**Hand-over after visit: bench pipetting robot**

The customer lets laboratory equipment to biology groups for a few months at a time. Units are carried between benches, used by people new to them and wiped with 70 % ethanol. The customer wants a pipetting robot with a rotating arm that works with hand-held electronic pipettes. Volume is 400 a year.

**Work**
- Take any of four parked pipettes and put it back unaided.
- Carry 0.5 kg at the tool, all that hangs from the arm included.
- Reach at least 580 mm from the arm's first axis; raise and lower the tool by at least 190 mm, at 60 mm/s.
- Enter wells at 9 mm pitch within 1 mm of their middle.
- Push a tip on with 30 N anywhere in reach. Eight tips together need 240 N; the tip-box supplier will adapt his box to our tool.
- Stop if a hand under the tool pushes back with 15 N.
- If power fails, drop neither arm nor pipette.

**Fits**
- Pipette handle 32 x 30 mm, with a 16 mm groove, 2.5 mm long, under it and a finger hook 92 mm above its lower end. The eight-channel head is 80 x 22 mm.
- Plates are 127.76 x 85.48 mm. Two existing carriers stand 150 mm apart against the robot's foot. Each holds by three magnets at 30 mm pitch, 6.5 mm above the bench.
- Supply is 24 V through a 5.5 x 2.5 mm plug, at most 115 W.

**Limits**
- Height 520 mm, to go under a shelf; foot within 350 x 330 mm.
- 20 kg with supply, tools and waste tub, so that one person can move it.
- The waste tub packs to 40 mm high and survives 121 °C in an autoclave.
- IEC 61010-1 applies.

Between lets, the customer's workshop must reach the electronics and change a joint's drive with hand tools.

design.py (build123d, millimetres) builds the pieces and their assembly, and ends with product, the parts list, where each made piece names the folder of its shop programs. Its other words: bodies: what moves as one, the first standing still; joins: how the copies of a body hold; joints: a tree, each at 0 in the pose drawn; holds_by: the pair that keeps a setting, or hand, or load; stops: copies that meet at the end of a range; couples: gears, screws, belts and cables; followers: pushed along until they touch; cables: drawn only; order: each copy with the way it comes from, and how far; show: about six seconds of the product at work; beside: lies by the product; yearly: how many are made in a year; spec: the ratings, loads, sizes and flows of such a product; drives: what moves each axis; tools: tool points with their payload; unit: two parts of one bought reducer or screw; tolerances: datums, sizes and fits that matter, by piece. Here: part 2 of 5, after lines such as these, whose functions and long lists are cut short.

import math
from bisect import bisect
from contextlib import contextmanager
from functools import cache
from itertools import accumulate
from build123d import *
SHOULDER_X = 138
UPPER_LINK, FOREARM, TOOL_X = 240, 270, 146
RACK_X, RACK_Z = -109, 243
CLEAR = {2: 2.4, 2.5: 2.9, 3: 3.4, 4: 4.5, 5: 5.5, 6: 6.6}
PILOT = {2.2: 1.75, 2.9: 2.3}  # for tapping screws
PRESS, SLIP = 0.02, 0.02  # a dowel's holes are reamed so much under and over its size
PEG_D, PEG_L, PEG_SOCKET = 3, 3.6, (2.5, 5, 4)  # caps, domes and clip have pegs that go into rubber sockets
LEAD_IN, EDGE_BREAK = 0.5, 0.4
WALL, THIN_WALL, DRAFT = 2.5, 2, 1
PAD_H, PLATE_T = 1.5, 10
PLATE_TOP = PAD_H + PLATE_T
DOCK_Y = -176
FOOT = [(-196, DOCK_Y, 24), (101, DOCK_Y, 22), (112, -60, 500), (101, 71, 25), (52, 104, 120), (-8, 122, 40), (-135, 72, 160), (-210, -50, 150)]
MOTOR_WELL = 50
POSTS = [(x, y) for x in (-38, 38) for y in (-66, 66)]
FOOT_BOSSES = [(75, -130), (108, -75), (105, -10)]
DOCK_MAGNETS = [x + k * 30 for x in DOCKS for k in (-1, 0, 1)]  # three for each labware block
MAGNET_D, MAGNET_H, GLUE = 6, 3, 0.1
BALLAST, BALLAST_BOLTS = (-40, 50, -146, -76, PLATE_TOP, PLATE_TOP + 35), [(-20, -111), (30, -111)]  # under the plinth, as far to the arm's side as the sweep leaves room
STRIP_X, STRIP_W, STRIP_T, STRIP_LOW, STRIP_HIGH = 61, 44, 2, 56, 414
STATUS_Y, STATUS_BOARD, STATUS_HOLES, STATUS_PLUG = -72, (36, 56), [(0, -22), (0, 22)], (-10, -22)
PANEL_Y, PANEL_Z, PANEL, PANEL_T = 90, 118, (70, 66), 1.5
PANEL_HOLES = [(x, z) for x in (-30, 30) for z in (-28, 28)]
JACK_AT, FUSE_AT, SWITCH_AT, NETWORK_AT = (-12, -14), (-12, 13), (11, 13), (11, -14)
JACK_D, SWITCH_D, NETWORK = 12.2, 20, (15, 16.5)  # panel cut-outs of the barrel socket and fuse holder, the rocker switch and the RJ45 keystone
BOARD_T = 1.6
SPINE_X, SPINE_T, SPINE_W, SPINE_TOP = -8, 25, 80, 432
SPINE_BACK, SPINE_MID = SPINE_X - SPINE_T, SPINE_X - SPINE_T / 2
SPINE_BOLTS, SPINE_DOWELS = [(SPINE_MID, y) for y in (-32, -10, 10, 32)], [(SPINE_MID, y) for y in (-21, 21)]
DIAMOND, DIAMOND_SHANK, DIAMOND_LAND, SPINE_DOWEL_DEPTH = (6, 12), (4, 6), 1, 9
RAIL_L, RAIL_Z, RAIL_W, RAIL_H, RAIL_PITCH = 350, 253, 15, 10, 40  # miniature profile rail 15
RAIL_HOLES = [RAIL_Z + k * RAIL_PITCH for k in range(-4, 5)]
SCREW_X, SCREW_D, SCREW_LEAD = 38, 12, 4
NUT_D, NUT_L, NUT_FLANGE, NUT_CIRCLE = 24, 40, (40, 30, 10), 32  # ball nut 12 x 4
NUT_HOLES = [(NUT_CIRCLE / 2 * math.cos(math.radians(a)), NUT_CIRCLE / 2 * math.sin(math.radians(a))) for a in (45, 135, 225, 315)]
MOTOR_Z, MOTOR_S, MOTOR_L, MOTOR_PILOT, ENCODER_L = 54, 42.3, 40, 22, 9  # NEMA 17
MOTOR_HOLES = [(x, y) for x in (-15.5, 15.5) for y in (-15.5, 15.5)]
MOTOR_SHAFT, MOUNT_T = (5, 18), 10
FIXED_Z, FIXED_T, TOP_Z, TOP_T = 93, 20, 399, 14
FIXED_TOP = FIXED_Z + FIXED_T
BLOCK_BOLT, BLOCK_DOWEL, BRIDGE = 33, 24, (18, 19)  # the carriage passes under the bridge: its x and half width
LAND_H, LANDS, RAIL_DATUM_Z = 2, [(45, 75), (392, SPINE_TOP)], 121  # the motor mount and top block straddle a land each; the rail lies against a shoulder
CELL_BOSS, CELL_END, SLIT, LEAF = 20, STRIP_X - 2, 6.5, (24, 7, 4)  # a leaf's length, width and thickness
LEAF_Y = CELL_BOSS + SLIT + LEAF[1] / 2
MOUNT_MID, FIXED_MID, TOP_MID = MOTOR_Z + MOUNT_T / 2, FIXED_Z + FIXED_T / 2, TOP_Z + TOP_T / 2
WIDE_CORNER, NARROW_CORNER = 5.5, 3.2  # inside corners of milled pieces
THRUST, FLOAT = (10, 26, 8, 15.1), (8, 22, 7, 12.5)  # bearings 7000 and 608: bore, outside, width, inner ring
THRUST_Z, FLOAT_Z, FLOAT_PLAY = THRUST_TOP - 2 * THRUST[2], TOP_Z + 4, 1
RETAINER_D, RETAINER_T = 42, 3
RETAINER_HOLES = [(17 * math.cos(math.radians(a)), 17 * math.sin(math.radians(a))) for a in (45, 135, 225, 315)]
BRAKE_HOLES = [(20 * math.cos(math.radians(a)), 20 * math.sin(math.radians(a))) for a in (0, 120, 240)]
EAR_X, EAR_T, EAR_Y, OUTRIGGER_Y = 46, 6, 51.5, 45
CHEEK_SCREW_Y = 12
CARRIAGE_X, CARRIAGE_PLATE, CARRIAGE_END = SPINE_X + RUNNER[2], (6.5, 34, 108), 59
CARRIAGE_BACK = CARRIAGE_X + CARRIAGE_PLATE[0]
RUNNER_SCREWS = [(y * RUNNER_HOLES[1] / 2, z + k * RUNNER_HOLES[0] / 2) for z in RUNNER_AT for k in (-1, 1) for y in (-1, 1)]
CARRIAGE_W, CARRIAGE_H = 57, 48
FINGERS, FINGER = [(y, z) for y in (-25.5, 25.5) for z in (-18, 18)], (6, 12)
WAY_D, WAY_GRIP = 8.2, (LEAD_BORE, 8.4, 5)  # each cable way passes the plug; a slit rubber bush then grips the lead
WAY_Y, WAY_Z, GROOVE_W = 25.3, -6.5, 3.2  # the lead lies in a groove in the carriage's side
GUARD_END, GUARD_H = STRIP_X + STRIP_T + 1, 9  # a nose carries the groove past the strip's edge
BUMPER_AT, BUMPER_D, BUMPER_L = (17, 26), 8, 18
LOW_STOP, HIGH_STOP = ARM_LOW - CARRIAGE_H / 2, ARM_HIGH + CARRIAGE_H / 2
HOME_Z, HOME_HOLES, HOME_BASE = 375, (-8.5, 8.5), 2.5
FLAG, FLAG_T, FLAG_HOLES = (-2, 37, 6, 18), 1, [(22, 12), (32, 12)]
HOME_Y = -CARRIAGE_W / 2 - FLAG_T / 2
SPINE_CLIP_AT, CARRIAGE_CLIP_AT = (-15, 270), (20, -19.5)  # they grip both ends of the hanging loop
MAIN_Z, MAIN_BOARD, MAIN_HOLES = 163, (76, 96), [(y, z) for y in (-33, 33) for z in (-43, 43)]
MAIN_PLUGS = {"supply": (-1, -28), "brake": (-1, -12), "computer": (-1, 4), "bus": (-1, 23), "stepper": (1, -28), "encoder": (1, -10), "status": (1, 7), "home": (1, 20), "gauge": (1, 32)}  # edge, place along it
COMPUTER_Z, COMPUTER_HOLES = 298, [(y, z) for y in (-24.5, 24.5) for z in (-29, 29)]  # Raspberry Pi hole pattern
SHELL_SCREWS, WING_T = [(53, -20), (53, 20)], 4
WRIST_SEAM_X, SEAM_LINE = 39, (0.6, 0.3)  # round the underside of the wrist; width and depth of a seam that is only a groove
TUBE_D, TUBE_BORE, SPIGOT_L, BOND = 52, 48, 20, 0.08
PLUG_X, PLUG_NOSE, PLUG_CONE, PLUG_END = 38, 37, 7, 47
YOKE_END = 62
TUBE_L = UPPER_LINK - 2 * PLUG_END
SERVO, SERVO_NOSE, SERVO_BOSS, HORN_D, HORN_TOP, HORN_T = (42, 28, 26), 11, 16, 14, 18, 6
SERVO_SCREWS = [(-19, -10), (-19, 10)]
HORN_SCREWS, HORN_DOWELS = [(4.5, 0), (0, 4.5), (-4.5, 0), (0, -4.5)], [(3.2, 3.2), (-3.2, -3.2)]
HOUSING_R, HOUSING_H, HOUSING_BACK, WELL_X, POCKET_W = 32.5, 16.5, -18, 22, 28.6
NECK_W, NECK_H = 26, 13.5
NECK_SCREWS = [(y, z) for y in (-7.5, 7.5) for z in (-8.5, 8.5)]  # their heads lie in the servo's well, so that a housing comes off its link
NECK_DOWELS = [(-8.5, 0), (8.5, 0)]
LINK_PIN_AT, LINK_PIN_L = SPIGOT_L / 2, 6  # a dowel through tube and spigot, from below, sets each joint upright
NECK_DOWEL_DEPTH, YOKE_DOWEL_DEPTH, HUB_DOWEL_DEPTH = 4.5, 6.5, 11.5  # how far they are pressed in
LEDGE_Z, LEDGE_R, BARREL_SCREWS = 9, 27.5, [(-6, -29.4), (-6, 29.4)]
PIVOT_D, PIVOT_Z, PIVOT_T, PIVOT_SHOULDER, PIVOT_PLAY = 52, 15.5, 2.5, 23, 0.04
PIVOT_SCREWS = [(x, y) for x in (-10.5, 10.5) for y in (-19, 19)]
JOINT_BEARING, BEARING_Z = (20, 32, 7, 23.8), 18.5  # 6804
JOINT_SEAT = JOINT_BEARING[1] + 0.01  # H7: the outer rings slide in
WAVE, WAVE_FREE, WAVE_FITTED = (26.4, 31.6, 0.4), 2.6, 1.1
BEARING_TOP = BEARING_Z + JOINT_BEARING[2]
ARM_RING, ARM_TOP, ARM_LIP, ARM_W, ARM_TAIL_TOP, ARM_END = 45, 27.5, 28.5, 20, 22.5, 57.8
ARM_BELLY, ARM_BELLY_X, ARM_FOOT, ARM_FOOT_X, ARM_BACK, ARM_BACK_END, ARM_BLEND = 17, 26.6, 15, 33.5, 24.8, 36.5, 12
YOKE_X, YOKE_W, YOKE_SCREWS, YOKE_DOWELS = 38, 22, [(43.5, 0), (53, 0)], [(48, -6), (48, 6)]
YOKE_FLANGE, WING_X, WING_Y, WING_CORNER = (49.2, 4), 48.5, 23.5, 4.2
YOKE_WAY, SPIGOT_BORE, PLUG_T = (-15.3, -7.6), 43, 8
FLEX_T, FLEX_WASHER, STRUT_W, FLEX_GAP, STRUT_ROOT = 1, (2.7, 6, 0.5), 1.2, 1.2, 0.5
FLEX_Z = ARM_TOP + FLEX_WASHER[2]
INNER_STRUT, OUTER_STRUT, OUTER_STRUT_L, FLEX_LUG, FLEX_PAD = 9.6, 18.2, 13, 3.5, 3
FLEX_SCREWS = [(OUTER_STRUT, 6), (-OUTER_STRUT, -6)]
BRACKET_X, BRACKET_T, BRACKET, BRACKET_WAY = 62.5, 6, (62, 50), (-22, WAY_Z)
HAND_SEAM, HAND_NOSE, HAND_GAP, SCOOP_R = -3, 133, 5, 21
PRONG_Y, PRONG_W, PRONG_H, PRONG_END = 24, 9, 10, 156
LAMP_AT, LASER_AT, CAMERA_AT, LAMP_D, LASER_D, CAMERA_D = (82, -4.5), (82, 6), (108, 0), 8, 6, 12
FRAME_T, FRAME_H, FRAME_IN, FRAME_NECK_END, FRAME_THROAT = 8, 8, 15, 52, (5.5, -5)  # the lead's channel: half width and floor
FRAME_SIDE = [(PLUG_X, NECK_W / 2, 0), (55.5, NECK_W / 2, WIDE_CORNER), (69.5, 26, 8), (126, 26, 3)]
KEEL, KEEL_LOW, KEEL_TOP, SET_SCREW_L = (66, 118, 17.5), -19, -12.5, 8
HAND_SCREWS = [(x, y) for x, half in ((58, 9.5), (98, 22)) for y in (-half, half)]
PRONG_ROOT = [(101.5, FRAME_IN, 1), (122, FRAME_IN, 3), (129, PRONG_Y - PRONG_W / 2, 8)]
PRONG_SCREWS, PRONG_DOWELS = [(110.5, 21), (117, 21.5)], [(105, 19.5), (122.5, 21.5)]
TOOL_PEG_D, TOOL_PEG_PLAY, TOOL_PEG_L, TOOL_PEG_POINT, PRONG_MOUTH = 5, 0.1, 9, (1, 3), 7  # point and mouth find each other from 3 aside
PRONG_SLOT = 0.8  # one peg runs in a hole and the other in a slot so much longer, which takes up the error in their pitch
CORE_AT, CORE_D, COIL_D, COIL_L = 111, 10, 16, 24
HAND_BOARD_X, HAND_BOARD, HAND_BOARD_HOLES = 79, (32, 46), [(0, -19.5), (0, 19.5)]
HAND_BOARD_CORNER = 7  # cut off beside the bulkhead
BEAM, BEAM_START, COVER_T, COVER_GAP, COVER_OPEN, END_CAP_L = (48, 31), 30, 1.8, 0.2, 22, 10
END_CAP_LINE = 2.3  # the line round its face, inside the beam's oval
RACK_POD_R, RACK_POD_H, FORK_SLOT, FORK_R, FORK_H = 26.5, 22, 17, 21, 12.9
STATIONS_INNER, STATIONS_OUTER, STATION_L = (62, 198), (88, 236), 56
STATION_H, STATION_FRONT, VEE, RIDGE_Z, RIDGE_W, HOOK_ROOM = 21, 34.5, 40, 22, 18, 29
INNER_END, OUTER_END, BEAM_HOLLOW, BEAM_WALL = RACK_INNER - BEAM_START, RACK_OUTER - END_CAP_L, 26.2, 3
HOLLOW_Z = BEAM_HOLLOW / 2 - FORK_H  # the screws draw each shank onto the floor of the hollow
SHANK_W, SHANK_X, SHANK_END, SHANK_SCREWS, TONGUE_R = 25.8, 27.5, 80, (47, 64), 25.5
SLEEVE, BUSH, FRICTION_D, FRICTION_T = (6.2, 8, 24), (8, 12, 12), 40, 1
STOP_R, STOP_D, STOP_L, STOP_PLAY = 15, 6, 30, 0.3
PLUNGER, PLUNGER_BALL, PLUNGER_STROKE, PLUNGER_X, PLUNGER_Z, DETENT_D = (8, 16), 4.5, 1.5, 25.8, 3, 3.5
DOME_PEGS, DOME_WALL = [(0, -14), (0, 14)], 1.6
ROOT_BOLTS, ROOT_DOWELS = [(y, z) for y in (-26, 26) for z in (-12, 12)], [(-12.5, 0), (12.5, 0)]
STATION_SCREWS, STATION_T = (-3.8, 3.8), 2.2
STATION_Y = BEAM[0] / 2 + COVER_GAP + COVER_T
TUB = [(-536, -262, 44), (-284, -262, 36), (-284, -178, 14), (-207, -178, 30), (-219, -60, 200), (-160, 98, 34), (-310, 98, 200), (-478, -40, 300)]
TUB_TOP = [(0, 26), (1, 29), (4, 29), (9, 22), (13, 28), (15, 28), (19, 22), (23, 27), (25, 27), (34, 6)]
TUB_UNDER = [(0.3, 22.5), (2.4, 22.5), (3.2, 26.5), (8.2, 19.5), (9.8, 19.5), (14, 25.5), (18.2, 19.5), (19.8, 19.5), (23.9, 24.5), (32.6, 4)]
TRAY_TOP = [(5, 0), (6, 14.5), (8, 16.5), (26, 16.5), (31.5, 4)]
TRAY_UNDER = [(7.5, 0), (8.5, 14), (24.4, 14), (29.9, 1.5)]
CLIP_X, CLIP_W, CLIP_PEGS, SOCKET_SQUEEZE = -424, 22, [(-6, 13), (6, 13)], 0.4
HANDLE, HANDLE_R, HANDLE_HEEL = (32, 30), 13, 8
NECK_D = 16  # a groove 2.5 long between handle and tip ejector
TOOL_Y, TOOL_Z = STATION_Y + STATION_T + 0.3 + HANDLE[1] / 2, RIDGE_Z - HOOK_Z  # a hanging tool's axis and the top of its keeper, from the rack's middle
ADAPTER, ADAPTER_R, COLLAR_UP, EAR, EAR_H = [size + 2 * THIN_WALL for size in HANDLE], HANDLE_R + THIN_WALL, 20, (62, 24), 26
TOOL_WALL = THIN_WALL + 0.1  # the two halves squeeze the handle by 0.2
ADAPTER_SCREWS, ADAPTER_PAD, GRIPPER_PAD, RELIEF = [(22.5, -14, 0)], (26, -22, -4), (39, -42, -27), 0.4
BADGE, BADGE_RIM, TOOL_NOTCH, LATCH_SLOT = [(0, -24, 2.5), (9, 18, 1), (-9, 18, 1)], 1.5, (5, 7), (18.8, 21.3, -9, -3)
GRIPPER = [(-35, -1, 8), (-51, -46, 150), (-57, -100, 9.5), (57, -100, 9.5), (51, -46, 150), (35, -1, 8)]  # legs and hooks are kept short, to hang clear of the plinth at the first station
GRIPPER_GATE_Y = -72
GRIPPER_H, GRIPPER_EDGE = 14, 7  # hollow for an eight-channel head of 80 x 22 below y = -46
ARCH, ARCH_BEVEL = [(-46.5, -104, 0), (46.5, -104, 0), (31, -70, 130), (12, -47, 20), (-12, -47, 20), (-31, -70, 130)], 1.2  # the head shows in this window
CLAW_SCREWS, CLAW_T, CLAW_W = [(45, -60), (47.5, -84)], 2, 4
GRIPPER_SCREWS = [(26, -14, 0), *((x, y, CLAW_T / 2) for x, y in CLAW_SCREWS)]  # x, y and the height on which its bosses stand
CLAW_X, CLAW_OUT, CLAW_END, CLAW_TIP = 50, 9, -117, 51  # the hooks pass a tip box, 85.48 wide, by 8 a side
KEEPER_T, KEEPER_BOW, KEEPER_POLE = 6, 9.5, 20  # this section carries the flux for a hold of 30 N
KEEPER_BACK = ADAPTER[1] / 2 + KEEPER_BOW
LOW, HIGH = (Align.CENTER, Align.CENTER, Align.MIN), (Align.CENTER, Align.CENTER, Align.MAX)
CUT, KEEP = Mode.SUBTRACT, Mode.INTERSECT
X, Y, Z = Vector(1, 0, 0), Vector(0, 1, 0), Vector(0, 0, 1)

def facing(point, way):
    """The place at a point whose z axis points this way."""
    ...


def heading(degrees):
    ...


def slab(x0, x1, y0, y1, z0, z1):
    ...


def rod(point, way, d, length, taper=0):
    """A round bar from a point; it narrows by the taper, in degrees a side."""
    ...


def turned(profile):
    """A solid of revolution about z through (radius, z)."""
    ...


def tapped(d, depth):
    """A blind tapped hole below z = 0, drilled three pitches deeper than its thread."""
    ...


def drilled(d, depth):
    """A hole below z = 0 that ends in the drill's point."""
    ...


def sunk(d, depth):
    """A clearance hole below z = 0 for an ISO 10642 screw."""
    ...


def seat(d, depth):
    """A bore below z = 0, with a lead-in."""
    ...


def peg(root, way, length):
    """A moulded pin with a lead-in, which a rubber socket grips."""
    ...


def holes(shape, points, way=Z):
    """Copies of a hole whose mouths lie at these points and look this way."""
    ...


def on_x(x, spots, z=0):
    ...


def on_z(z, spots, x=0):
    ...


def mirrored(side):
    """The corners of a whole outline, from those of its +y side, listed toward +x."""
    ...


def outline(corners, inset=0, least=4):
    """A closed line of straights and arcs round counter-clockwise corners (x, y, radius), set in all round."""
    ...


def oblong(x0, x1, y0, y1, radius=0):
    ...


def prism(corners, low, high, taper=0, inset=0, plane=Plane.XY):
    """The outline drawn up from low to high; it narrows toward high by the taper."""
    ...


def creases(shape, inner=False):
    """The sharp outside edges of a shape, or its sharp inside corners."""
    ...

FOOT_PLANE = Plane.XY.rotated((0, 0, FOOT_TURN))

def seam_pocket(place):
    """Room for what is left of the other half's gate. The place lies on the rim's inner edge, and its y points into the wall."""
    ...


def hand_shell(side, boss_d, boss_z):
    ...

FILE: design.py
def prong_gaps():
    return [prism(oblong(HAND_NOSE - 22, 170, y - PRONG_W / 2 - 0.7, y + PRONG_W / 2 + 0.7), -1, PRONG_H + 0.2, DRAFT) for y in (-PRONG_Y, PRONG_Y)]


@cache
def make_hand_top():
    with BuildPart() as shell:
        add(hand_shell(1, 4.4, 0))
        add(prong_gaps(), mode=CUT)
        add([rod((x, y, 0), Z, PILOT[2.2], 8) for x, y in HAND_SCREWS], mode=CUT)
    return shell.part


@cache
def make_hand_bottom():
    """Built with its belly up."""
    with BuildPart() as shell:
        add(hand_shell(-1, 7.4, FRAME_H))
        for x, y in HAND_SCREWS:
            add(rod((x, y, FRAME_H), Z, CLEAR[2], 3), mode=CUT)
            add(rod((x, y, FRAME_H + THIN_WALL), Z, 4.6, 30, -DRAFT), mode=CUT)
        for (x, y), d in ((LAMP_AT, LAMP_D), (LASER_AT, LASER_D), (CAMERA_AT, CAMERA_D)):
            add(rod((x, -y, 20), Z, d + 0.6, 20), mode=CUT)
    return shell.part


# ---- Rack covers
def beam_section(grow):
    """The beam's oval, across x: flat at top and bottom."""
    wide, high = BEAM[0] / 2 + grow, BEAM[1] / 2 + grow
    return oblong(-wide, wide, -high, high, high - 1)


def rack_cover_section():
    with BuildSketch() as section:
        add(Face(outline(beam_section(COVER_GAP + COVER_T))))
        add(Face(outline(beam_section(COVER_GAP))), mode=CUT)
        with Locations((-BEAM[0] / 2, 0)):
            Rectangle(BEAM[0] / 2, COVER_OPEN, mode=CUT)
    return section.face()


def rack_dome_skin(inset):
    with BuildPart() as skin:
        with BuildSketch(Plane.XZ):
            with Locations((0, FORK_SLOT / 2 - 1)):
                Ellipse(RACK_POD_R - inset, RACK_POD_H - FORK_SLOT / 2 + 1 - inset)
            add(Face(outline(oblong(0, 40, FORK_SLOT / 2 - 0.5 * bool(inset), RACK_POD_H - inset - 0.03))), mode=KEEP)
        revolve(axis=Axis.Z)
    return skin.part


def dome_notch():
    return prism(oblong(10, 40, -SHANK_W / 2 - 0.3, SHANK_W / 2 + 0.3), FORK_SLOT / 2 - 1, FORK_H + 0.1, DRAFT)


@cache
def make_rack_dome():
    with BuildPart() as dome:
        add(rack_dome_skin(0))
        add(rack_dome_skin(DOME_WALL), mode=CUT)
        add(dome_notch(), mode=CUT)
        for x, y in DOME_PEGS:
            add([rod((x, y, FORK_H), Z, PEG_D + 1, 10, -DRAFT) & rack_dome_skin(0.9), peg((x, y, FORK_H), -Z, PEG_L)])
        add(rod((-STOP_R, 0, STOP_L / 2 + 0.2), Z, PEG_D, 10, -DRAFT) & rack_dome_skin(0.9))  # keeps the stop pin in
    return dome.part


def station_vee():
    """The upright groove, seen from above. Its flanks touch the handle's round corners and keep it off the floor."""
    floor, slope = STATION_Y + STATION_T, math.tan(math.radians(VEE))
    touch = Vector(HANDLE[0] / 2 - HANDLE_R, TOOL_Y - HANDLE[1] / 2 + HANDLE_R) + heading(VEE - 90) * HANDLE_R
    foot = touch.X - (touch.Y - floor) / slope
    return [(-foot, floor, 1), (foot, floor, 1), (foot + 20, floor + 20 * slope, 0), (-foot - 20, floor + 20 * slope, 0)]


@cache
def station_skin(inset):
    """A saddle round the rack's cover: two bands, and between them a groove in which the pipette's handle lies."""
    front, high, half, back = STATION_FRONT - inset, STATION_H - inset, STATION_L / 2 - inset, -8 - bool(inset)
    with BuildPart() as skin:
        add(prism([(back, -high - 0.7, 0), (front, -high, high - 1), (front, high, high - 1), (back, high + 0.7, 0)], -STATION_L, STATION_L, plane=Plane.YZ))
        add(prism(oblong(-40, 40, -half, half), -10, 40, DRAFT, plane=Plane.ZX), mode=KEEP)
        add(prism(station_vee(), -30, 30, inset=-inset), mode=CUT)
    return skin.part


def hook_room():
    """Its sides lean enough for the mould to shut on them."""
    return prism(oblong(5, 40, -HOOK_ROOM / 2, HOOK_ROOM / 2), -10, STATION_Y, 3 * DRAFT, plane=Plane.ZX)


def station_room():
    wide, high = STATION_Y, BEAM[1] / 2 + COVER_GAP + COVER_T
    return prism([(-60, -high - 1.1, 0), (wide, -high, high - 1), (wide, high, high - 1), (-60, high + 1.1, 0)], -60, 60, plane=Plane.YZ)


def station_hollow():
    """The room inside the saddle, with round corners between its walls."""
    with BuildPart() as hollow:
        add(station_skin(STATION_T))
        fillet([e for e in creases(hollow.part) if e.center().Y > 0], STATION_T / 2)
    return hollow.part


@cache
def make_station():
    """The pipette's finger hook hangs over the ridge, and its weight then swings the handle into the groove."""
    face = STATION_Y + STATION_T
    with BuildPart() as station:
        add(station_skin(0))
        add(prism(oblong(5, RIDGE_Z, -RIDGE_W / 2, RIDGE_W / 2, 3), STATION_Y, face, plane=Plane.ZX))
        add([station_hollow(), station_room(), hook_room()], mode=CUT)
        add(holes(sunk(3, 4), [(x, face, 0) for x in STATION_SCREWS], Y), mode=CUT)
    return station.part


def end_cap_skin(inset):
    with BuildPart() as skin:
        add(prism(beam_section(COVER_GAP + COVER_T + 0.3), -2 * bool(inset), END_CAP_L - inset, DRAFT, inset, Plane.YZ))
        fillet(skin.faces().sort_by(Axis.X)[-1].edges(), 4 - inset)
    return skin.part


@cache
def make_end_cap():
    half, floor = BEAM_HOLLOW / 2 - 0.15, END_CAP_L - THIN_WALL
    spigot = oblong(-half, half, HOLLOW_Z - half, HOLLOW_Z + half, 3)
    with BuildPart() as cap:
        add(end_cap_skin(0))
        add(end_cap_skin(THIN_WALL + 0.6), mode=CUT)
        outer, inner = (prism(beam_section(-END_CAP_LINE - wide), END_CAP_L - SEAM_LINE[1], END_CAP_L, plane=Plane.YZ) for wide in (0, SEAM_LINE[0]))
        add(outer - inner, mode=CUT)
        add(prism(spigot, floor, -6, 0.6, -0.08, Plane.YZ))  # spigot in the beam
        add(prism(spigot, floor - 0.6, -7, -0.6, 1.5, Plane.YZ), mode=CUT)
    return cap.part


# ---- Waste tub and tools
def tub_loft(section):
    """A solid through the tub's outline at each (inset, z), shut flat at the first and the last."""
    return Solid.make_loft([Pos(0, 0, z) * outline(TUB, inset, 6) for inset, z in section], ruled=True)


@cache
def make_tub():
    with BuildPart() as tub:
        add(tub_loft(TUB_UNDER[::-1] + TUB_TOP))
    return tub.part


@cache
def make_tray():
    with BuildPart() as tray:
        add(tub_loft(TRAY_UNDER[::-1] + TRAY_TOP))
        with Locations(*[(CLIP_X + x, TUB[0][1] + y, TRAY_TOP[2][1]) for x, y in CLIP_PEGS]):
            Hole((PEG_SOCKET[1] - SOCKET_SQUEEZE) / 2, 3)
    return tray.part


@cache
def make_tub_clip():
    """Built at the tray's front edge, with the clip's middle on that edge as its origin."""
    (foot, _), (_, _), (_, top) = TRAY_TOP[:3]
    side = [(foot - 2.4, 3, 0), (foot - 0.2, 3, 0), (foot + 0.9, top, 0), (18, top, 0), (17.9, top + THIN_WALL, 0), (foot - 1, top + THIN_WALL, 2)]
    with BuildPart() as clip:
        add(prism(side, -CLIP_W, CLIP_W, plane=Plane.YZ))
        add(prism(oblong(-CLIP_W / 2, CLIP_W / 2, -10, 30), 2, 30, DRAFT), mode=KEEP)
        add([peg((x, y, top), -Z, PEG_L) for x, y in CLIP_PEGS])
    return clip.part


def collar_corners(grow=0):
    wide, deep = ADAPTER[0] / 2 + grow, ADAPTER[1] / 2 + grow
    return oblong(-deep, deep, -wide, wide, ADAPTER_R + grow)


@cache
def collar_skin(inset):
    """Half the sleeve round the pipette's handle. Its heel is round, and its rim leads the prongs in."""
    with BuildPart() as skin:
        add(prism(collar_corners(), 0.5 - EAR_H + inset, COLLAR_UP + bool(inset), inset=inset, plane=Plane.ZX))
        fillet(skin.faces().sort_by(Axis.Y)[0].edges(), HANDLE_HEEL + THIN_WALL - inset)
        if not inset:
            chamfer(skin.faces().sort_by(Axis.Y)[-1].edges(), 1)
        add(prism(oblong(-40, 40, -40, COLLAR_UP + 2 * bool(inset)), 0, 20, DRAFT), mode=KEEP)
    return skin.part


@cache
def ear_skin(inset):
    span, deep = EAR
    with BuildPart() as skin:
        add(prism(oblong(-span / 2, span / 2, -EAR_H, 0), 0, deep / 2 - inset, DRAFT, inset))
        fillet(skin.faces().sort_by(Axis.Z)[-1].edges().filter_by(Axis.Y), 6 - inset)
    return skin.part


@cache
def gripper_skin(inset):
    with BuildPart() as skin:
        add(prism(GRIPPER, 0, GRIPPER_H - inset, 4, inset))
        fillet(skin.faces().sort_by(Axis.Z)[-1].edges(), GRIPPER_EDGE - inset)
    return skin.part


def adapter_skins(inset):
    return [collar_skin(inset), ear_skin(inset)]


def gripper_skins(inset):
    return [*adapter_skins(inset), gripper_skin(inset)]


def finger_pads(skin, pad):
    x, low, high = pad
    return [prism(oblong(*ends, low, high), 0, 20, DRAFT) & skin(-RELIEF) for ends in ((-70, -x), (x, 70))]


def neck_hole():
    return rod((0, -EAR_H - 1, 0), Y, NECK_D + 0.2, TOOL_WALL + 3)


def tool_notch():
    wide, deep = TOOL_NOTCH
    return prism(oblong(-wide / 2, wide / 2, COLLAR_UP - deep, COLLAR_UP + 4, 1.5), 10, 20, DRAFT)


def finger_slots():
    half, end = CLAW_W / 2 + 0.7, GRIPPER[2][1]
    return [prism(oblong(x - half, x + half, end - 4, end + 8), -1, CLAW_T / 2 + 0.1, DRAFT) for x in (-CLAW_X, CLAW_X)]


def gripper_rim(side):
    """Where a half is gated (side 1), and where it meets the other's gate (side -1)."""
    low, high = (Vector(side * x, y) for x, y, _ in GRIPPER[3:5])
    along = (high - low).normalized()
    return Plane(low + along * ((GRIPPER_GATE_Y - low.Y) / along.Y), along * -side, Z).location * Pos(0, -TOOL_WALL)


def arch_window():
    return prism(ARCH, 0, GRIPPER_H + 1, -DRAFT) + prism(ARCH, GRIPPER_H - ARCH_BEVEL, GRIPPER_H + 1, -45, -0.2)


@cache
def adapter_half():
    """Its floor lies in the groove under the handle, and so takes both the pipette's weight and the tip's push."""
    with BuildPart() as half:
        add([*adapter_skins(0), *finger_pads(ear_skin, ADAPTER_PAD)])
        add([*adapter_skins(TOOL_WALL), neck_hole()], mode=CUT)
    return half.part


@cache
def gripper_half():
    """The case of the eight-channel pipette's head. A rib in the groove under the handle takes the tips' push, and two webs brace it."""
    wide, web, rib = ADAPTER[0] / 2, 0.6 * TOOL_WALL, TOOL_WALL - EAR_H + 0.1
    with BuildPart() as half:
        add([*gripper_skins(0), *finger_pads(gripper_skin, GRIPPER_PAD)])
        add(gripper_skins(TOOL_WALL), mode=CUT)
        add(prism(oblong(-wide, wide, -EAR_H - 0.1, -2), GRIPPER_H - 1, 0, 0.6) - prism(oblong(web - wide, wide - web, rib, 0), GRIPPER_H - 1, 0, -0.6))
        add([neck_hole(), arch_window(), *finger_slots(), seam_pocket(gripper_rim(-1))], mode=CUT)
    return half.part


def both_ears(spots):
    return [(side * x, y, z) for x, y, z in spots for side in (-1, 1)]


def tool_back(half, spots, skin):
    """With the screws' wells, and a bead that holds the keeper down."""
    with BuildPart() as back:
        add(half)
        add(prism(collar_corners(1.2), KEEPER_T + GLUE, KEEPER_T + THIN_WALL, plane=Plane.ZX) & (slab(-10, 10, 0, COLLAR_UP, 0, 30) - collar_skin(1)))
        for x, y, foot in both_ears(spots):
            add(rod((x, y, foot), Z, 7.6, GRIPPER_H, -DRAFT) & skin(THIN_WALL / 2))
            add([rod((x, y, 0), Z, CLEAR[2], 5), rod((x, y, foot + THIN_WALL), Z, 4.6, GRIPPER_H, -DRAFT)], mode=CUT)
    return back.part


def tool_front(half, spots, skin):
    """With a notch under the pipette's display, the badge's rim and recess, the latches' slots and the screws' bosses."""
    x0, x1, y0, y1 = LATCH_SLOT
    with BuildPart() as front:
        add(half)
        add(prism(BADGE, ADAPTER[1] / 2 - 3.5, 20, inset=-BADGE_RIM) & (collar_skin(-RELIEF) - collar_skin(1)))
        add([tool_notch(), prism(BADGE, ADAPTER[1] / 2 - 3, 20) - collar_skin(RELIEF)], mode=CUT)
        add([prism(oblong(*ends, y0, y1, 0.8), 9, 20) for ends in ((x0, x1), (-x1, -x0))], mode=CUT)
        for x, y, foot in both_ears(spots):
            add(rod((x, y, foot), Z, 4.8, GRIPPER_H, -DRAFT) & skin(THIN_WALL / 2))
            add(rod((x, y, foot), Z, PILOT[2.2] + 0.1, GRIPPER_H, 0.6) & skin(THIN_WALL + 0.2), mode=CUT)
    return front.part


@cache
def make_adapter():
    return tool_back(adapter_half(), ADAPTER_SCREWS, ear_skin)


@cache
def make_adapter_front():
    return tool_front(adapter_half(), ADAPTER_SCREWS, ear_skin)


def make_gripper_shell():
    return tool_back(gripper_half(), GRIPPER_SCREWS, gripper_skin)


def make_gripper_front():
    return tool_front(gripper_half(), GRIPPER_SCREWS, gripper_skin)


def make_gripper_finger():
    """A fixed hook."""
    ((x0, y0), (x1, y1)), half, boss, end, elbow = CLAW_SCREWS, CLAW_W / 2, 3.5, GRIPPER[2][1], CLAW_X + CLAW_OUT
    inside = [(x0 - boss, y0 + boss, 3), (x1 - boss, y1 - 2, 10), (CLAW_X - half, y1 - 8, 10), (CLAW_X - half, end - 2, 6), (elbow - half, CLAW_END + CLAW_W, 1.2), (CLAW_TIP, CLAW_END + CLAW_W, 1)]
    outside = [(CLAW_TIP, CLAW_END, 2), (elbow + 3 * half, CLAW_END, 4), (CLAW_X + half, end - 1, 3), (CLAW_X + half, y1 - 8, 10), (x1 + boss, y1, 10), (x0 + boss, y0 + boss, 3)]
    with BuildPart() as finger:
        add(prism(inside + outside, -CLAW_T / 2, CLAW_T / 2))
        with Locations(*CLAW_SCREWS):
            Hole(CLEAR[2] / 2)
    return finger.part


@cache
def make_keeper():
    """The steel yoke that caps a tool's ears and closes the hand's magnetic circuit. Its top is z = 0."""
    end, front = EAR[0] / 2 - 0.5, -KEEPER_POLE / 2
    with BuildPart() as keeper:
        add(prism([(-end, front, 4), (end, front, 4), (end, EAR[1] / 2, 6), (12, KEEPER_BACK, 12), (-12, KEEPER_BACK, 12), (-end, EAR[1] / 2, 6)], -KEEPER_T, 0))
        add(prism(oblong(-ADAPTER[0] / 2, ADAPTER[0] / 2, -40, ADAPTER[1] / 2, ADAPTER_R), -KEEPER_T, 0, inset=-GLUE), mode=CUT)
        with Locations((-PRONG_Y, 0), (PRONG_Y, 0)):
            Hole((TOOL_PEG_D - PRESS) / 2)
    return keeper.part


def tool_peg_profile():
    """From its point to its foot. It is pressed in from below, point first."""
    (tip, point), guide, shank = TOOL_PEG_POINT, (TOOL_PEG_D + SLIP - TOOL_PEG_PLAY) / 2, TOOL_PEG_D / 2
    return [(tip / 2, TOOL_PEG_L + point), (guide, TOOL_PEG_L), (guide, 0), (shank, -LEAD_IN), (shank, -KEEPER_T)]


@cache
def make_tool_peg():
    profile = tool_peg_profile()
    return revolved([(0, profile[0][1]), *profile, (0, -KEEPER_T)])


# ---- Base and lift
def dock_places():
    return [FOOT_PLANE.location * facing((x, DOCK_Y, PAD_H + PLATE_T / 2), -Y) for x in DOCK_MAGNETS]


def well_corners():
    half = MOTOR_WELL / 2
    return oblong(SCREW_X - half, SCREW_X + half, -half, half, 5)


def plate_outline():
    return Face(FOOT_PLANE * outline(FOOT), [outline(well_corners())])


def make_base_plate():
    with BuildPart() as plate:
        add(raised(plate_outline(), PAD_H, PLATE_TOP))
        chamfer(plate.edges().filter_by(Plane.XY), EDGE_BREAK)
        for d, spots in ((6, SPINE_BOLTS + BALLAST_BOLTS), (4, POSTS), (3, FOOT_BOSSES)):
            add(holes(sunk(d, PLATE_T), on_z(PAD_H, spots), -Z), mode=CUT)
        add([Pos(*spot, PLATE_TOP) * seat(d - PRESS, PLATE_T) for spot, d in zip(SPINE_DOWELS, (6, DIAMOND_SHANK[0]))], mode=CUT)
        add([place * drilled(MAGNET_D + GLUE, MAGNET_H) for place in dock_places()], mode=CUT)
    return plate.part


def make_ballast():
    """It keeps the foot down when the stretched arm pushes a tip on."""
    with BuildPart() as ballast:
        add(slab(*BALLAST))
        add(holes(tapped(6, 17), on_z(PLATE_TOP, BALLAST_BOLTS), -Z), mode=CUT)
    return ballast.part


def block_bolts(x, z):
    return [(x, y, z) for y in (-BLOCK_BOLT, BLOCK_BOLT)]


def block_dowels():
    return [(SPINE_X, y, FIXED_MID) for y in (-BLOCK_DOWEL, BLOCK_DOWEL)]


def cheek_screws(x):
    return [(x, y, TOP_MID) for y in (-CHEEK_SCREW_Y, CHEEK_SCREW_Y)]


def make_spine():
    top, half = SPINE_X + LAND_H, BRIDGE[1] - SLIP
    with BuildPart() as spine:
        add(slab(SPINE_BACK, SPINE_X, -SPINE_W / 2, SPINE_W / 2, PLATE_TOP, SPINE_TOP))
        add([slab(SPINE_X, top, -half, half, *ends) for ends in LANDS])
        add(slab(SPINE_X, top, 0, half, RAIL_DATUM_Z, SPINE_TOP))
        add(slab(SPINE_X, top, -RAIL_W / 2 - 0.5, RAIL_W / 2, RAIL_DATUM_Z, SPINE_TOP), mode=CUT)
        add(holes(tapped(6, 17), on_z(PLATE_TOP, SPINE_BOLTS), -Z), mode=CUT)
        add(holes(drilled(6 + SLIP, DIAMOND[1] + 0.5), on_z(PLATE_TOP, SPINE_DOWELS), -Z), mode=CUT)
        add(holes(tapped(3, 8), [(SPINE_X, 0, z) for z in RAIL_HOLES], X), mode=CUT)
        add(holes(tapped(2, 5), [(SPINE_X, HOME_Y + y, HOME_Z) for y in HOME_HOLES], X), mode=CUT)
        add(holes(drilled(4 - PRESS, 8), block_dowels(), X), mode=CUT)
        for z in (MOUNT_MID, FIXED_MID, TOP_MID):
            add(holes(drilled(CLEAR[5], SPINE_T), block_bolts(SPINE_X, z), X), mode=CUT)
        add(holes(drilled(4 - PRESS, 8), on_x(SPINE_BACK, ROOT_DOWELS, RACK_Z), -X), mode=CUT)
        add(holes(tapped(4, 10), on_x(SPINE_BACK, ROOT_BOLTS, RACK_Z), -X), mode=CUT)
        add(holes(tapped(3, 8), on_x(SPINE_BACK, MAIN_HOLES, MAIN_Z) + cheek_screws(SPINE_BACK), -X), mode=CUT)
        add(holes(tapped(2.5, 7), on_x(SPINE_BACK, COMPUTER_HOLES, COMPUTER_Z), -X), mode=CUT)
        add(holes(tapped(4, 8), [(SPINE_CLIP_AT[0], SPINE_W / 2, SPINE_CLIP_AT[1])], Y), mode=CUT)
    return spine.part


def bridge(low, high, flank):
    """A block on the spine that spans rail and carriage plate, with the tapped holes of its two bolts."""
    side = [(SPINE_X, BRIDGE[1], 0), (SPINE_X, SPINE_W / 2, 0), *flank, (STRIP_X, STRIP_W / 2 + 2, 4)]
    with BuildPart() as block:
        add(prism(mirrored([(BRIDGE[0], BRIDGE[1], WIDE_CORNER), *side]), low, high))
        add(holes(tapped(5, 12), block_bolts(SPINE_X, (low + high) / 2), -X), mode=CUT)
    return block.part


def make_motor_mount():
    with BuildPart() as mount:
        add(bridge(MOTOR_Z, MOTOR_Z + MOUNT_T, [(EAR_X, SPINE_W / 2, 8)]))
        add(holes(seat(MOTOR_PILOT + 0.1, MOUNT_T), [(SCREW_X, 0, MOTOR_Z)], -Z), mode=CUT)  # NEMA 17
        add(holes(drilled(CLEAR[3], MOUNT_T), on_z(MOTOR_Z, MOTOR_HOLES, SCREW_X), -Z), mode=CUT)
    return mount.part


def leaf_relief(side):
    """The room under a leaf, out into the slits on both sides of it."""
    long, wide = LEAF[0] / 2, LEAF[1] / 2 + SLIT - 0.5
    return oblong(SCREW_X - long, SCREW_X + long, side * LEAF_Y - wide, side * LEAF_Y + wide)

def make_fixed_block():
    """Only the screw's bearings touch what the leaves carry: the bumper stands on a root, and the cheek on outriggers from the roots."""
    (long, wide, thick), half, ear, r = LEAF, SPINE_W / 2, EAR_Y + 4.5, NARROW_CORNER
    root, tip, inner, outer = SCREW_X - long / 2, SCREW_X + long / 2, LEAF_Y - wide / 2, LEAF_Y + wide / 2
    boss = [(SCREW_X - CELL_BOSS, CELL_BOSS, CELL_BOSS), (tip + SLIT / 2, CELL_BOSS, r), (tip + SLIT / 2, inner, r)]
    leg = [(root, inner, WIDE_CORNER), (root - inner + BRIDGE[1], BRIDGE[1], 4), (SPINE_X, BRIDGE[1], 0), (SPINE_X, half, 0), (12, half, 20)]
    outrigger = [(22, OUTRIGGER_Y, 20), (EAR_X, OUTRIGGER_Y, r), (EAR_X, ear, 1), (EAR_X + EAR_T, ear, 1), (EAR_X + EAR_T, outer + SLIT, 1), (root - SLIT / 2, outer + SLIT, r)]
    with BuildPart() as block:
        add(prism(mirrored([*boss, *leg, *outrigger, (root - SLIT / 2, outer, r), (CELL_END, outer, 4)]), FIXED_Z, FIXED_TOP))
        add([prism(leaf_relief(side), FIXED_Z, FIXED_TOP - thick) for side in (-1, 1)], mode=CUT)
        add(holes(tapped(5, 12), block_bolts(SPINE_X, FIXED_MID), -X), mode=CUT)
        add(holes(seat(THRUST[1], FIXED_TOP - THRUST_Z), [(SCREW_X, 0, FIXED_TOP)]), mode=CUT)
        add(rod((SCREW_X, 0, FIXED_Z), Z, THRUST[1] - 4, FIXED_T), mode=CUT)
        add(holes(tapped(3, 7), on_z(FIXED_TOP, RETAINER_HOLES, SCREW_X)), mode=CUT)
        add(holes(drilled(BUMPER_D + GLUE, BUMPER_L - LOW_STOP + FIXED_TOP), on_z(FIXED_TOP, [BUMPER_AT])), mode=CUT)
        add(holes(drilled(4 + SLIP, 8), block_dowels(), -X), mode=CUT)
        add(holes(drilled(CLEAR[3], EAR_T), [(EAR_X + EAR_T, y, FIXED_MID) for y in (-EAR_Y, EAR_Y)], X), mode=CUT)
    return block.part


def make_top_block():
    with BuildPart() as block:
        add(bridge(TOP_Z, TOP_Z + TOP_T, [(EAR_X, SPINE_W / 2, 8)]))
        add(holes(seat(FLOAT[1] + 0.01, TOP_Z + TOP_T - FLOAT_Z + FLOAT_PLAY), [(SCREW_X, 0, TOP_Z + TOP_T)]), mode=CUT)  # the outer ring floats
        add(rod((SCREW_X, 0, TOP_Z), Z, FLOAT[1] - 4, TOP_T), mode=CUT)
        add(holes(tapped(3, 7), on_z(TOP_Z + TOP_T, BRAKE_HOLES, SCREW_X)), mode=CUT)
        add(holes(drilled(BUMPER_D + GLUE, BUMPER_L - TOP_Z + HIGH_STOP), on_z(TOP_Z, [BUMPER_AT]), -Z), mode=CUT)
        add(holes(tapped(3, 7), cheek_screws(STRIP_X), X), mode=CUT)
    return block.part


def make_retainer():
    with BuildPart() as ring:
        Cylinder(RETAINER_D / 2, RETAINER_T, align=LOW)
        Hole(THRUST[1] / 2 - 2)
        add(holes(sunk(3, RETAINER_T), on_z(RETAINER_T, RETAINER_HOLES)), mode=CUT)
    return ring.part


def make_carriage():
    """Its z = 0 is the arm's middle."""
    (thick, wide, long), half, top = CARRIAGE_PLATE, CARRIAGE_W / 2, CARRIAGE_H / 2
    with BuildPart() as carriage:
        add(prism(oblong(-wide / 2, wide / 2, -long / 2, long / 2, 3), CARRIAGE_X, CARRIAGE_BACK, plane=Plane.YZ))
        add(prism(oblong(-half, half, -top, top, 1), CARRIAGE_BACK, CARRIAGE_END, plane=Plane.YZ))
        add(slab(CARRIAGE_END, GUARD_END, half - FINGER[0], half, WAY_Z - GUARD_H / 2, WAY_Z + GUARD_H / 2))
        add(holes(drilled(CLEAR[3], thick), on_x(CARRIAGE_X, RUNNER_SCREWS), -X), mode=CUT)
        add(holes(seat(NUT_D + 0.5, CARRIAGE_H), [(SCREW_X, 0, top)]), mode=CUT)
        add(holes(tapped(4, 8), on_z(top, NUT_HOLES, SCREW_X)), mode=CUT)
        add(holes(tapped(3, 10), on_x(CARRIAGE_END, FINGERS), X), mode=CUT)
        add(holes(tapped(3, 6), [(x, -half, z) for x, z in FLAG_HOLES], -Y), mode=CUT)
        add(holes(tapped(4, 9.5), [(CARRIAGE_CLIP_AT[0], half, CARRIAGE_CLIP_AT[1])], Y), mode=CUT)
        add(slab(CARRIAGE_BACK, GUARD_END, WAY_Y - GROOVE_W / 2, half, WAY_Z - GROOVE_W / 2, WAY_Z + GROOVE_W / 2), mode=CUT)
    return carriage.part


def make_home_flag():
    with BuildPart() as flag:
        add(prism(oblong(*FLAG, 1.5), 0, FLAG_T))
        with Locations(*FLAG_HOLES):
            Hole(CLEAR[3] / 2)
    return flag.part


def make_slot_strip():
    """Its x runs across the column and its y upward. It hangs on the top block; its lower end slides between motor mount and foot cover."""
    with BuildPart() as strip:
        add(prism(oblong(-STRIP_W / 2, STRIP_W / 2, STRIP_LOW, STRIP_HIGH, 2), 0, STRIP_T))
        with Locations(*[(y, z) for _, y, z in cheek_screws(0)]):
            Hole(CLEAR[3] / 2)
    return strip.part


def make_connector_panel():
    """Its x runs as the column's, its y upward, and its z into the column."""
    with BuildPart() as panel:
        with BuildSketch():
            RectangleRounded(*PANEL, 3)
            with Locations(*PANEL_HOLES):
                Circle(CLEAR[2] / 2, mode=CUT)
            for spot, d in ((JACK_AT, JACK_D), (FUSE_AT, JACK_D), (SWITCH_AT, SWITCH_D)):
                with Locations(spot):
                    Circle(d / 2, mode=CUT)
            with Locations(NETWORK_AT):
                RectangleRounded(*NETWORK, 0.3, mode=CUT)
        extrude(amount=PANEL_T)
    return panel.part


def bare_board(size, spots, d, pegs=(), corner=0):
    with BuildPart() as board:
        with BuildSketch():
            RectangleRounded(*size, 2)
            if corner:
                with Locations((-size[0] / 2, -size[1] / 2)):
                    RegularPolygon(corner, 4, mode=CUT)
            with Locations(*spots):
                Circle(d / 2 + 0.1, mode=CUT)
            for peg in pegs:
                with Locations(peg):
                    Circle(1.5, mode=CUT)
        extrude(amount=BOARD_T)
    return board.part


def make_main_board():
    pegs = [(5.08 - MAIN_BOARD[0] / 2, MAIN_PLUGS[plug][1]) for plug in ("supply", "bus")]  # Micro-Fit 3.0 sockets
    return bare_board(MAIN_BOARD, MAIN_HOLES, 3, pegs)


def make_status_board():
    return bare_board(STATUS_BOARD, STATUS_HOLES, 3)


def make_hand_board():
    return bare_board(HAND_BOARD, HAND_BOARD_HOLES, 2.5, corner=HAND_BOARD_CORNER)


# ---- Joint module
ALONG_X = Rot(0, 90, 0)


def keyhole(radius, half, end, corner):
    """A disc on the origin with a bar toward +x, and round corners between them."""
    with BuildSketch() as shape:
        Circle(radius)
        Rectangle(end, 2 * half, align=(Align.MIN, Align.CENTER))
        fillet([v for v in shape.vertices() if 0 < v.X < radius], corner)
    return shape.face()


def raised(face, low, high):
    return Solid.extrude(Pos(0, 0, low) * face, (0, 0, high - low))


def make_joint_housing():
    with BuildPart() as housing:
        add(raised(keyhole(HOUSING_R, NECK_W / 2, PLUG_X, NARROW_CORNER), -NECK_H, LEDGE_Z))
        add(raised(keyhole(LEDGE_R, NECK_W / 2, PLUG_X, NARROW_CORNER), LEDGE_Z, NECK_H))
        add([rod((0, 0, side * NECK_H), Z * side, 2 * r, HOUSING_H - NECK_H) for side, r in ((1, LEDGE_R), (-1, HOUSING_R))])
        add(slab(-50, HOUSING_BACK, -50, 50, -20, 20), mode=CUT)
        add(prism(oblong(-50, WELL_X, -POCKET_W / 2, POCKET_W / 2, NARROW_CORNER), -20, 20), mode=CUT)
        for side in (-1, 1):
            add(rod((0, 0, side * PIVOT_Z), Z * side, PIVOT_D, 2), mode=CUT)
            add(holes(tapped(3, 7), on_z(side * PIVOT_Z, PIVOT_SCREWS), Z * side), mode=CUT)
        add(holes(tapped(2, 5), on_z(LEDGE_Z, BARREL_SCREWS)), mode=CUT)
        add(holes(drilled(CLEAR[4], PLUG_X - WELL_X), on_x(PLUG_X, NECK_SCREWS), X), mode=CUT)
        add(holes(drilled(3 - PRESS, NECK_DOWEL_DEPTH + 1.5), on_x(PLUG_X, NECK_DOWELS), X), mode=CUT)
        add(holes(seat(WAY_D, PLUG_X - WELL_X), [(PLUG_X, 0, 0)], X), mode=CUT)
    return housing.part


def pivot_profile():
    flange, stub, top, face = (PIVOT_D - PIVOT_PLAY) / 2, (JOINT_BEARING[0] + PRESS / 2) / 2, BEARING_TOP, PIVOT_Z + PIVOT_T
    return [(SERVO_BOSS / 2 + 0.3, PIVOT_Z), (flange - 0.3, PIVOT_Z), (flange, PIVOT_Z + 0.3), (flange, face), (PIVOT_SHOULDER / 2, face), (PIVOT_SHOULDER / 2, BEARING_Z), (stub, BEARING_Z),
            (stub, top - LEAD_IN), (stub - LEAD_IN, top), (SERVO_BOSS / 2 + LEAD_IN, top), (SERVO_BOSS / 2, top - LEAD_IN), (SERVO_BOSS / 2, PIVOT_Z + 0.3)]


def make_pivot():
    with BuildPart() as pivot:
        add(turned(pivot_profile()))
        for d, spots in ((3, PIVOT_SCREWS), (2.5, SERVO_SCREWS)):
            add(holes(sunk(d, PIVOT_T), on_z(PIVOT_Z + PIVOT_T, spots)), mode=CUT)
    return pivot.part


def make_yoke_arm():
    half = ARM_W / 2
    with BuildPart() as arm:
        add(raised(keyhole(ARM_RING / 2, half, ARM_END, ARM_BLEND), BEARING_Z, ARM_BACK))
        add(slab(ARM_BACK_END, ARM_END, -half, half, ARM_TAIL_TOP, ARM_BACK), mode=CUT)
        add([slab(x, ARM_END, -half, half, z, BEARING_Z) for x, z in ((ARM_BELLY_X, ARM_BELLY), (ARM_FOOT_X, ARM_FOOT))])
        add(rod((0, 0, ARM_BACK), Z, ARM_RING, ARM_TOP - ARM_BACK))
        add(holes(seat(JOINT_SEAT, JOINT_BEARING[2] + WAVE_FITTED), [(0, 0, BEARING_Z)], -Z), mode=CUT)
        add(rod((0, 0, BEARING_Z), Z, ARM_LIP, ARM_TOP), mode=CUT)
        add([rod(point, Z, 2.5, ARM_TOP) for point in on_z(BEARING_Z, FLEX_SCREWS)], mode=CUT)
        add([rod(point, Z, 4 - PRESS, ARM_TOP) for point in on_z(ARM_FOOT, YOKE_DOWELS)], mode=CUT)  # these dowels take the link's moment without play
        add(holes(sunk(4, ARM_TAIL_TOP - ARM_FOOT), on_z(ARM_TAIL_TOP, YOKE_SCREWS)), mode=CUT)
    return arm.part


def hub_profile():
    boss = HORN_D / 2
    return [(0, HORN_TOP), (boss - LEAD_IN, HORN_TOP), (boss, HORN_TOP + LEAD_IN), (boss, FLEX_Z), (0, FLEX_Z)]


def make_drive_hub():
    """Its two dowels stand out at both ends, into horn and flex disc."""
    with BuildPart() as hub:
        add(turned(hub_profile()))
        for d, spots in ((CLEAR[2], HORN_SCREWS), (2 - PRESS, HORN_DOWELS)):
            add([rod(point, Z, d, FLEX_Z) for point in on_z(HORN_TOP, spots)], mode=CUT)
    return hub.part


def flex_window():
    """The slit from behind one inner strut, round the hub's lug, to the inside of the other."""
    hub, gap, r, far, near = HORN_D / 2, FLEX_GAP, STRUT_ROOT, INNER_STRUT + STRUT_W / 2, INNER_STRUT - STRUT_W / 2
    lug = -hub - FLEX_LUG
    frame = [(hub + gap, far, r), (hub + gap, far + gap, r), (lug - gap, far + gap, 2), (lug - gap, FLEX_LUG, 2), (-hub - gap, 0, 2), (-hub - gap, -near, 1)]
    return [*frame, (hub, -near, 0.9), (hub, -hub, 0.9), (-hub, -hub, hub), (-hub, 0.5, 1), (lug, FLEX_LUG + 0.5, 1), (lug, far, 1)]


def flex_notch():
    """What is cut away round an outer strut and its pad."""
    (x, y), pad, gap, r, half = FLEX_SCREWS[0], FLEX_PAD, FLEX_GAP, STRUT_ROOT, STRUT_W / 2
    root, flank, bay = y - pad - OUTER_STRUT_L, x - half - gap, pad + gap
    strut = [(x - half, root, r), (x - half, y - pad, r), (x - pad, y - pad, 1.8), (x - pad, y + pad, pad), (x + pad, y + pad, pad), (x + pad, y - pad, 1.8), (x + half, y - pad, r), (x + half, root, r)]
    return [*strut, (ARM_RING, root, 0), (ARM_RING, y + bay, 0), (x - bay, y + bay, bay), (x - bay, y - bay, 2), (flank, y - bay - pad + half, 2), (flank, root, r)]


def make_flex_disc():
    """The inner struts join the hub's two lugs to a frame, and the outer struts the frame to two pads on the yoke arm."""
    with BuildPart() as disc:
        with BuildSketch(Plane.XY.offset(FLEX_Z)):
            Circle(ARM_RING / 2)
            with PolarLocations(0, 2):
                add([Face(outline(corners)) for corners in (flex_window(), flex_notch())], mode=CUT)
            for d, spots in ((CLEAR[2.5], FLEX_SCREWS), (CLEAR[2], HORN_SCREWS), (2 + SLIP, HORN_DOWELS)):
                with Locations(*spots):
                    Circle(d / 2, mode=CUT)
        extrude(amount=FLEX_T)
    return disc.part


def yoke_post(end):
    """The post between two yoke arms, with the wings to which the shells are screwed."""
    half, wing = YOKE_W / 2, WING_T / 2
    side = [(-WING_Y, wing, 0), (-half, wing, WING_CORNER), (-half, ARM_FOOT, 0), (half, ARM_FOOT, 0), (half, wing, WING_CORNER), (WING_Y, wing, 0)]
    with BuildPart() as post:
        add(prism(oblong(-half, half, -ARM_FOOT, ARM_FOOT), YOKE_X, WING_X, plane=Plane.YZ))
        add(prism(mirrored(side), WING_X, end, plane=Plane.YZ))
        for way in (-1, 1):
            add(holes(tapped(4, 10), on_z(way * ARM_FOOT, YOKE_SCREWS), Z * way), mode=CUT)
            add(holes(drilled(4 - PRESS, YOKE_DOWEL_DEPTH + 1.5), on_z(way * ARM_FOOT, YOKE_DOWELS), Z * way), mode=CUT)
        add(holes(drilled(CLEAR[2], WING_T), on_z(wing, SHELL_SCREWS)), mode=CUT)
    return post.part


def spigot_profile(root, floor):
    """From the shoulder round the end of a spigot that is bonded into a link's tube, to the floor of its bore."""
    r, end = (TUBE_BORE - BOND) / 2, root + SPIGOT_L
    return [(r, root), (r, end - LEAD_IN), (r - LEAD_IN, end), (SPIGOT_BORE / 2, end), (SPIGOT_BORE / 2, floor), (0, floor)]


def spigot_pin(root):
    return (root + LINK_PIN_AT, 0, -TUBE_D / 2)


def yoke_block_profile(start):
    return [(0, start), (YOKE_FLANGE[0] / 2, start), (YOKE_FLANGE[0] / 2, YOKE_END), *spigot_profile(YOKE_END, YOKE_END + 1)]


def make_yoke_block():
    face = YOKE_END - YOKE_FLANGE[1]
    with BuildPart() as block:
        add(ALONG_X * turned(yoke_block_profile(face)))
        add(yoke_post(face))
        add([rod((face, *YOKE_WAY), X, WAY_D, SPIGOT_L), rod(spigot_pin(YOKE_END), Z, 3 - PRESS, LINK_PIN_L)], mode=CUT)
    return block.part


def make_shoulder_bracket():
    (wide, high), back, tips = BRACKET, BRACKET_X + BRACKET_T, SHOULDER_X - CARRIAGE_END
    with BuildPart() as bracket:
        add(yoke_post(BRACKET_X))
        add(prism(oblong(-wide / 2, wide / 2, -high / 2, high / 2, 3), BRACKET_X, back, plane=Plane.YZ))
        for y, z in FINGERS:  # they pass on both sides of the slot's strip
            add(prism(oblong(y - FINGER[0] / 2, y + FINGER[0] / 2, z - FINGER[1] / 2, z + FINGER[1] / 2, 1.5), back, tips, plane=Plane.YZ))
        add(holes(sunk(3, tips - BRACKET_X), on_x(BRACKET_X, FINGERS), -X), mode=CUT)
        add(rod((BRACKET_X, *BRACKET_WAY), X, WAY_D, BRACKET_T), mode=CUT)
    return bracket.part


def plug_profile():
    rim = TUBE_D / 2 + 0.5
    return [(0, PLUG_X), (PLUG_NOSE / 2, PLUG_X), (rim, PLUG_X + PLUG_CONE), (rim, PLUG_END), *spigot_profile(PLUG_END, PLUG_X + PLUG_T)]


def neck_holes(thick, threads=NECK_SCREWS):
    """Threads, dowel holes and cable way of the face to which a housing is screwed."""
    return [rod(point, X, d, thick) for d, spots in ((4, threads), (3 + SLIP, NECK_DOWELS), (WAY_D, [(0, 0)])) for point in on_x(PLUG_X, spots)]


def make_tube_plug():
    with BuildPart() as plug:
        add(ALONG_X * turned(plug_profile()))
        add([*neck_holes(PLUG_T), rod(spigot_pin(PLUG_END), Z, 3 - PRESS, LINK_PIN_L)], mode=CUT)
    return plug.part


def tube_profile():
    inner, outer = TUBE_BORE / 2, TUBE_D / 2
    return [(inner + 0.3, 0), (outer, 0), (outer, TUBE_L), (inner + 0.3, TUBE_L), (inner, TUBE_L - 0.3), (inner, 0.3)]


def make_link_tube():
    with BuildPart() as tube:
        add(turned(tube_profile()))
        add([rod((TUBE_D / 2, 0, z), -X, 3 + SLIP, LINK_PIN_L) for z in (LINK_PIN_AT, TUBE_L - LINK_PIN_AT)], mode=CUT)
    return tube.part


# ---- Hand
OPTICS = [(LAMP_AT, LAMP_D), (LASER_AT, LASER_D), (CAMERA_AT, CAMERA_D)]


def both_sides(spots):
    return [(x, side * y) for x, y in spots for side in (-1, 1)]


def set_screw_places():
    """(point on the barrel of lamp, laser or camera, the way from which its set screw comes)"""
    return [(Vector(x, y, (KEEL_LOW + KEEL_TOP) / 2) + way * d / 2, way) for ((x, y), d), way in zip(OPTICS, (-Y, Y, Y))]


def make_hand_frame():
    """Its neck is no wider than the housing's, so that the forearm folds close to it."""
    low, face, (throat, floor) = HAND_SEAM - FRAME_H, PLUG_X + FRAME_T, FRAME_THROAT
    with BuildPart() as frame:
        add(prism(mirrored(FRAME_SIDE), low, HAND_SEAM))
        add([slab(PLUG_X, face, -NECK_W / 2, NECK_W / 2, low, NECK_H), slab(PLUG_X, FRAME_NECK_END, -NECK_W / 2, NECK_W / 2, -NECK_H, low)])
        add(prism(oblong(KEEL[0], KEEL[1], -KEEL[2], KEEL[2], 8), KEEL_LOW, low))
        add(prism(oblong(KEEL[0] + 3, 140, -FRAME_IN, FRAME_IN, WIDE_CORNER), KEEL_TOP, NECK_H), mode=CUT)
        add(prism(oblong(face, HAND_BOARD_X, -throat, throat, NARROW_CORNER), floor, NECK_H), mode=CUT)
        add(neck_holes(FRAME_T, [(y, z) for y, z in NECK_SCREWS if z > 0]), mode=CUT)
        add(holes(tapped(4, 10.5), on_x(PLUG_X, [(y, z) for y, z in NECK_SCREWS if z < 0]), -X), mode=CUT)
        add(holes(drilled(3 - PRESS, NECK_DOWEL_DEPTH + 1.5), on_z(HAND_SEAM, both_sides(PRONG_DOWELS))), mode=CUT)
        for d, spots in ((CLEAR[2], HAND_SCREWS), (3, both_sides(PRONG_SCREWS)), (2.5, [(HAND_BOARD_X + x, y) for x, y in HAND_BOARD_HOLES])):
            add([rod(point, Z, d, FRAME_H) for point in on_z(low, spots)], mode=CUT)
        add([rod((x, y, KEEL_LOW), Z, d + GLUE, FRAME_H) for (x, y), d in OPTICS], mode=CUT)
        add([rod(point - way, way, 3, KEEL[2]) for point, way in set_screw_places()], mode=CUT)
    return frame.part


def prong_corners():
    inner, outer = PRONG_Y - PRONG_W / 2, PRONG_Y + PRONG_W / 2
    return [*PRONG_ROOT, (PRONG_END, inner, 2), (PRONG_END, outer, 2), (CORE_AT, outer, 6), (PRONG_ROOT[0][0], PRONG_Y, 3)]


def prong_blank():
    with BuildPart() as prong:
        add(prism(prong_corners(), -PRONG_H / 2, PRONG_H / 2))
        with Locations(*PRONG_SCREWS):
            Hole(CLEAR[3] / 2)
        with Locations(*PRONG_DOWELS):
            Hole((3 + SLIP) / 2)
    return prong.part


def make_prong():
    """A flux guide from the magnet to the tool."""
    with BuildPart() as prong:
        add(prong_blank())
        with Locations(*[facing((TOOL_X, PRONG_Y, side * PRONG_H / 2), Z * side) for side in (-1, 1)]):
            CounterSinkHole((TOOL_PEG_D + SLIP) / 2, PRONG_MOUTH / 2, PRONG_H, 90)
    return prong.part


def peg_slot():
    with BuildSketch() as slot:
        with Locations((TOOL_X, PRONG_Y)):
            SlotCenterToCenter(PRONG_SLOT, TOOL_PEG_D + SLIP, 90)
    return slot.face()


def make_slotted_prong():
    """The other flux guide, which lies turned over."""
    with BuildPart() as prong:
        add(prong_blank())
        add(raised(peg_slot(), -PRONG_H / 2, PRONG_H / 2), mode=CUT)
        mouths = [wire for face in prong.faces().filter_by(Plane.XY) for wire in face.inner_wires() if len(wire.edges()) > 1]
        chamfer([edge for mouth in mouths for edge in mouth.edges()], (PRONG_MOUTH - TOOL_PEG_D - SLIP) / 2)
    return prong.part


# ---- Rack
def stop_slot(start, end):
    """The arc in which a fork's pin runs from one angle to the other as the hinge opens and folds."""
    short = math.degrees(STOP_PLAY / STOP_R)
    with BuildSketch() as slot:
        with BuildLine(mode=Mode.PRIVATE) as path:
            CenterArc((0, 0), STOP_R, start + short, end - start - 2 * short)
        SlotArc(path.edge(), STOP_D + 2 * STOP_PLAY)
    return slot.face()


def make_friction_washer():
    """Its tail lies against the floor of the fork's slot, so that it does not turn."""
    with BuildPart() as washer:
        add(raised(keyhole(FRICTION_D / 2, SHANK_W / 2, SHANK_X, WIDE_CORNER), 0, FRICTION_T))
        Hole(SLEEVE[1] / 2 + 0.15)
        with Locations((-STOP_R, 0)):
            Hole(STOP_D / 2 + 0.15)
    return washer.part


def detent(angle):
    """The hole in a tongue's rim into which the plunger's ball drops."""
    return holes(drilled(DETENT_D, 3), [heading(angle) * (TONGUE_R + 0.5) + Z * PLUNGER_Z], heading(angle))
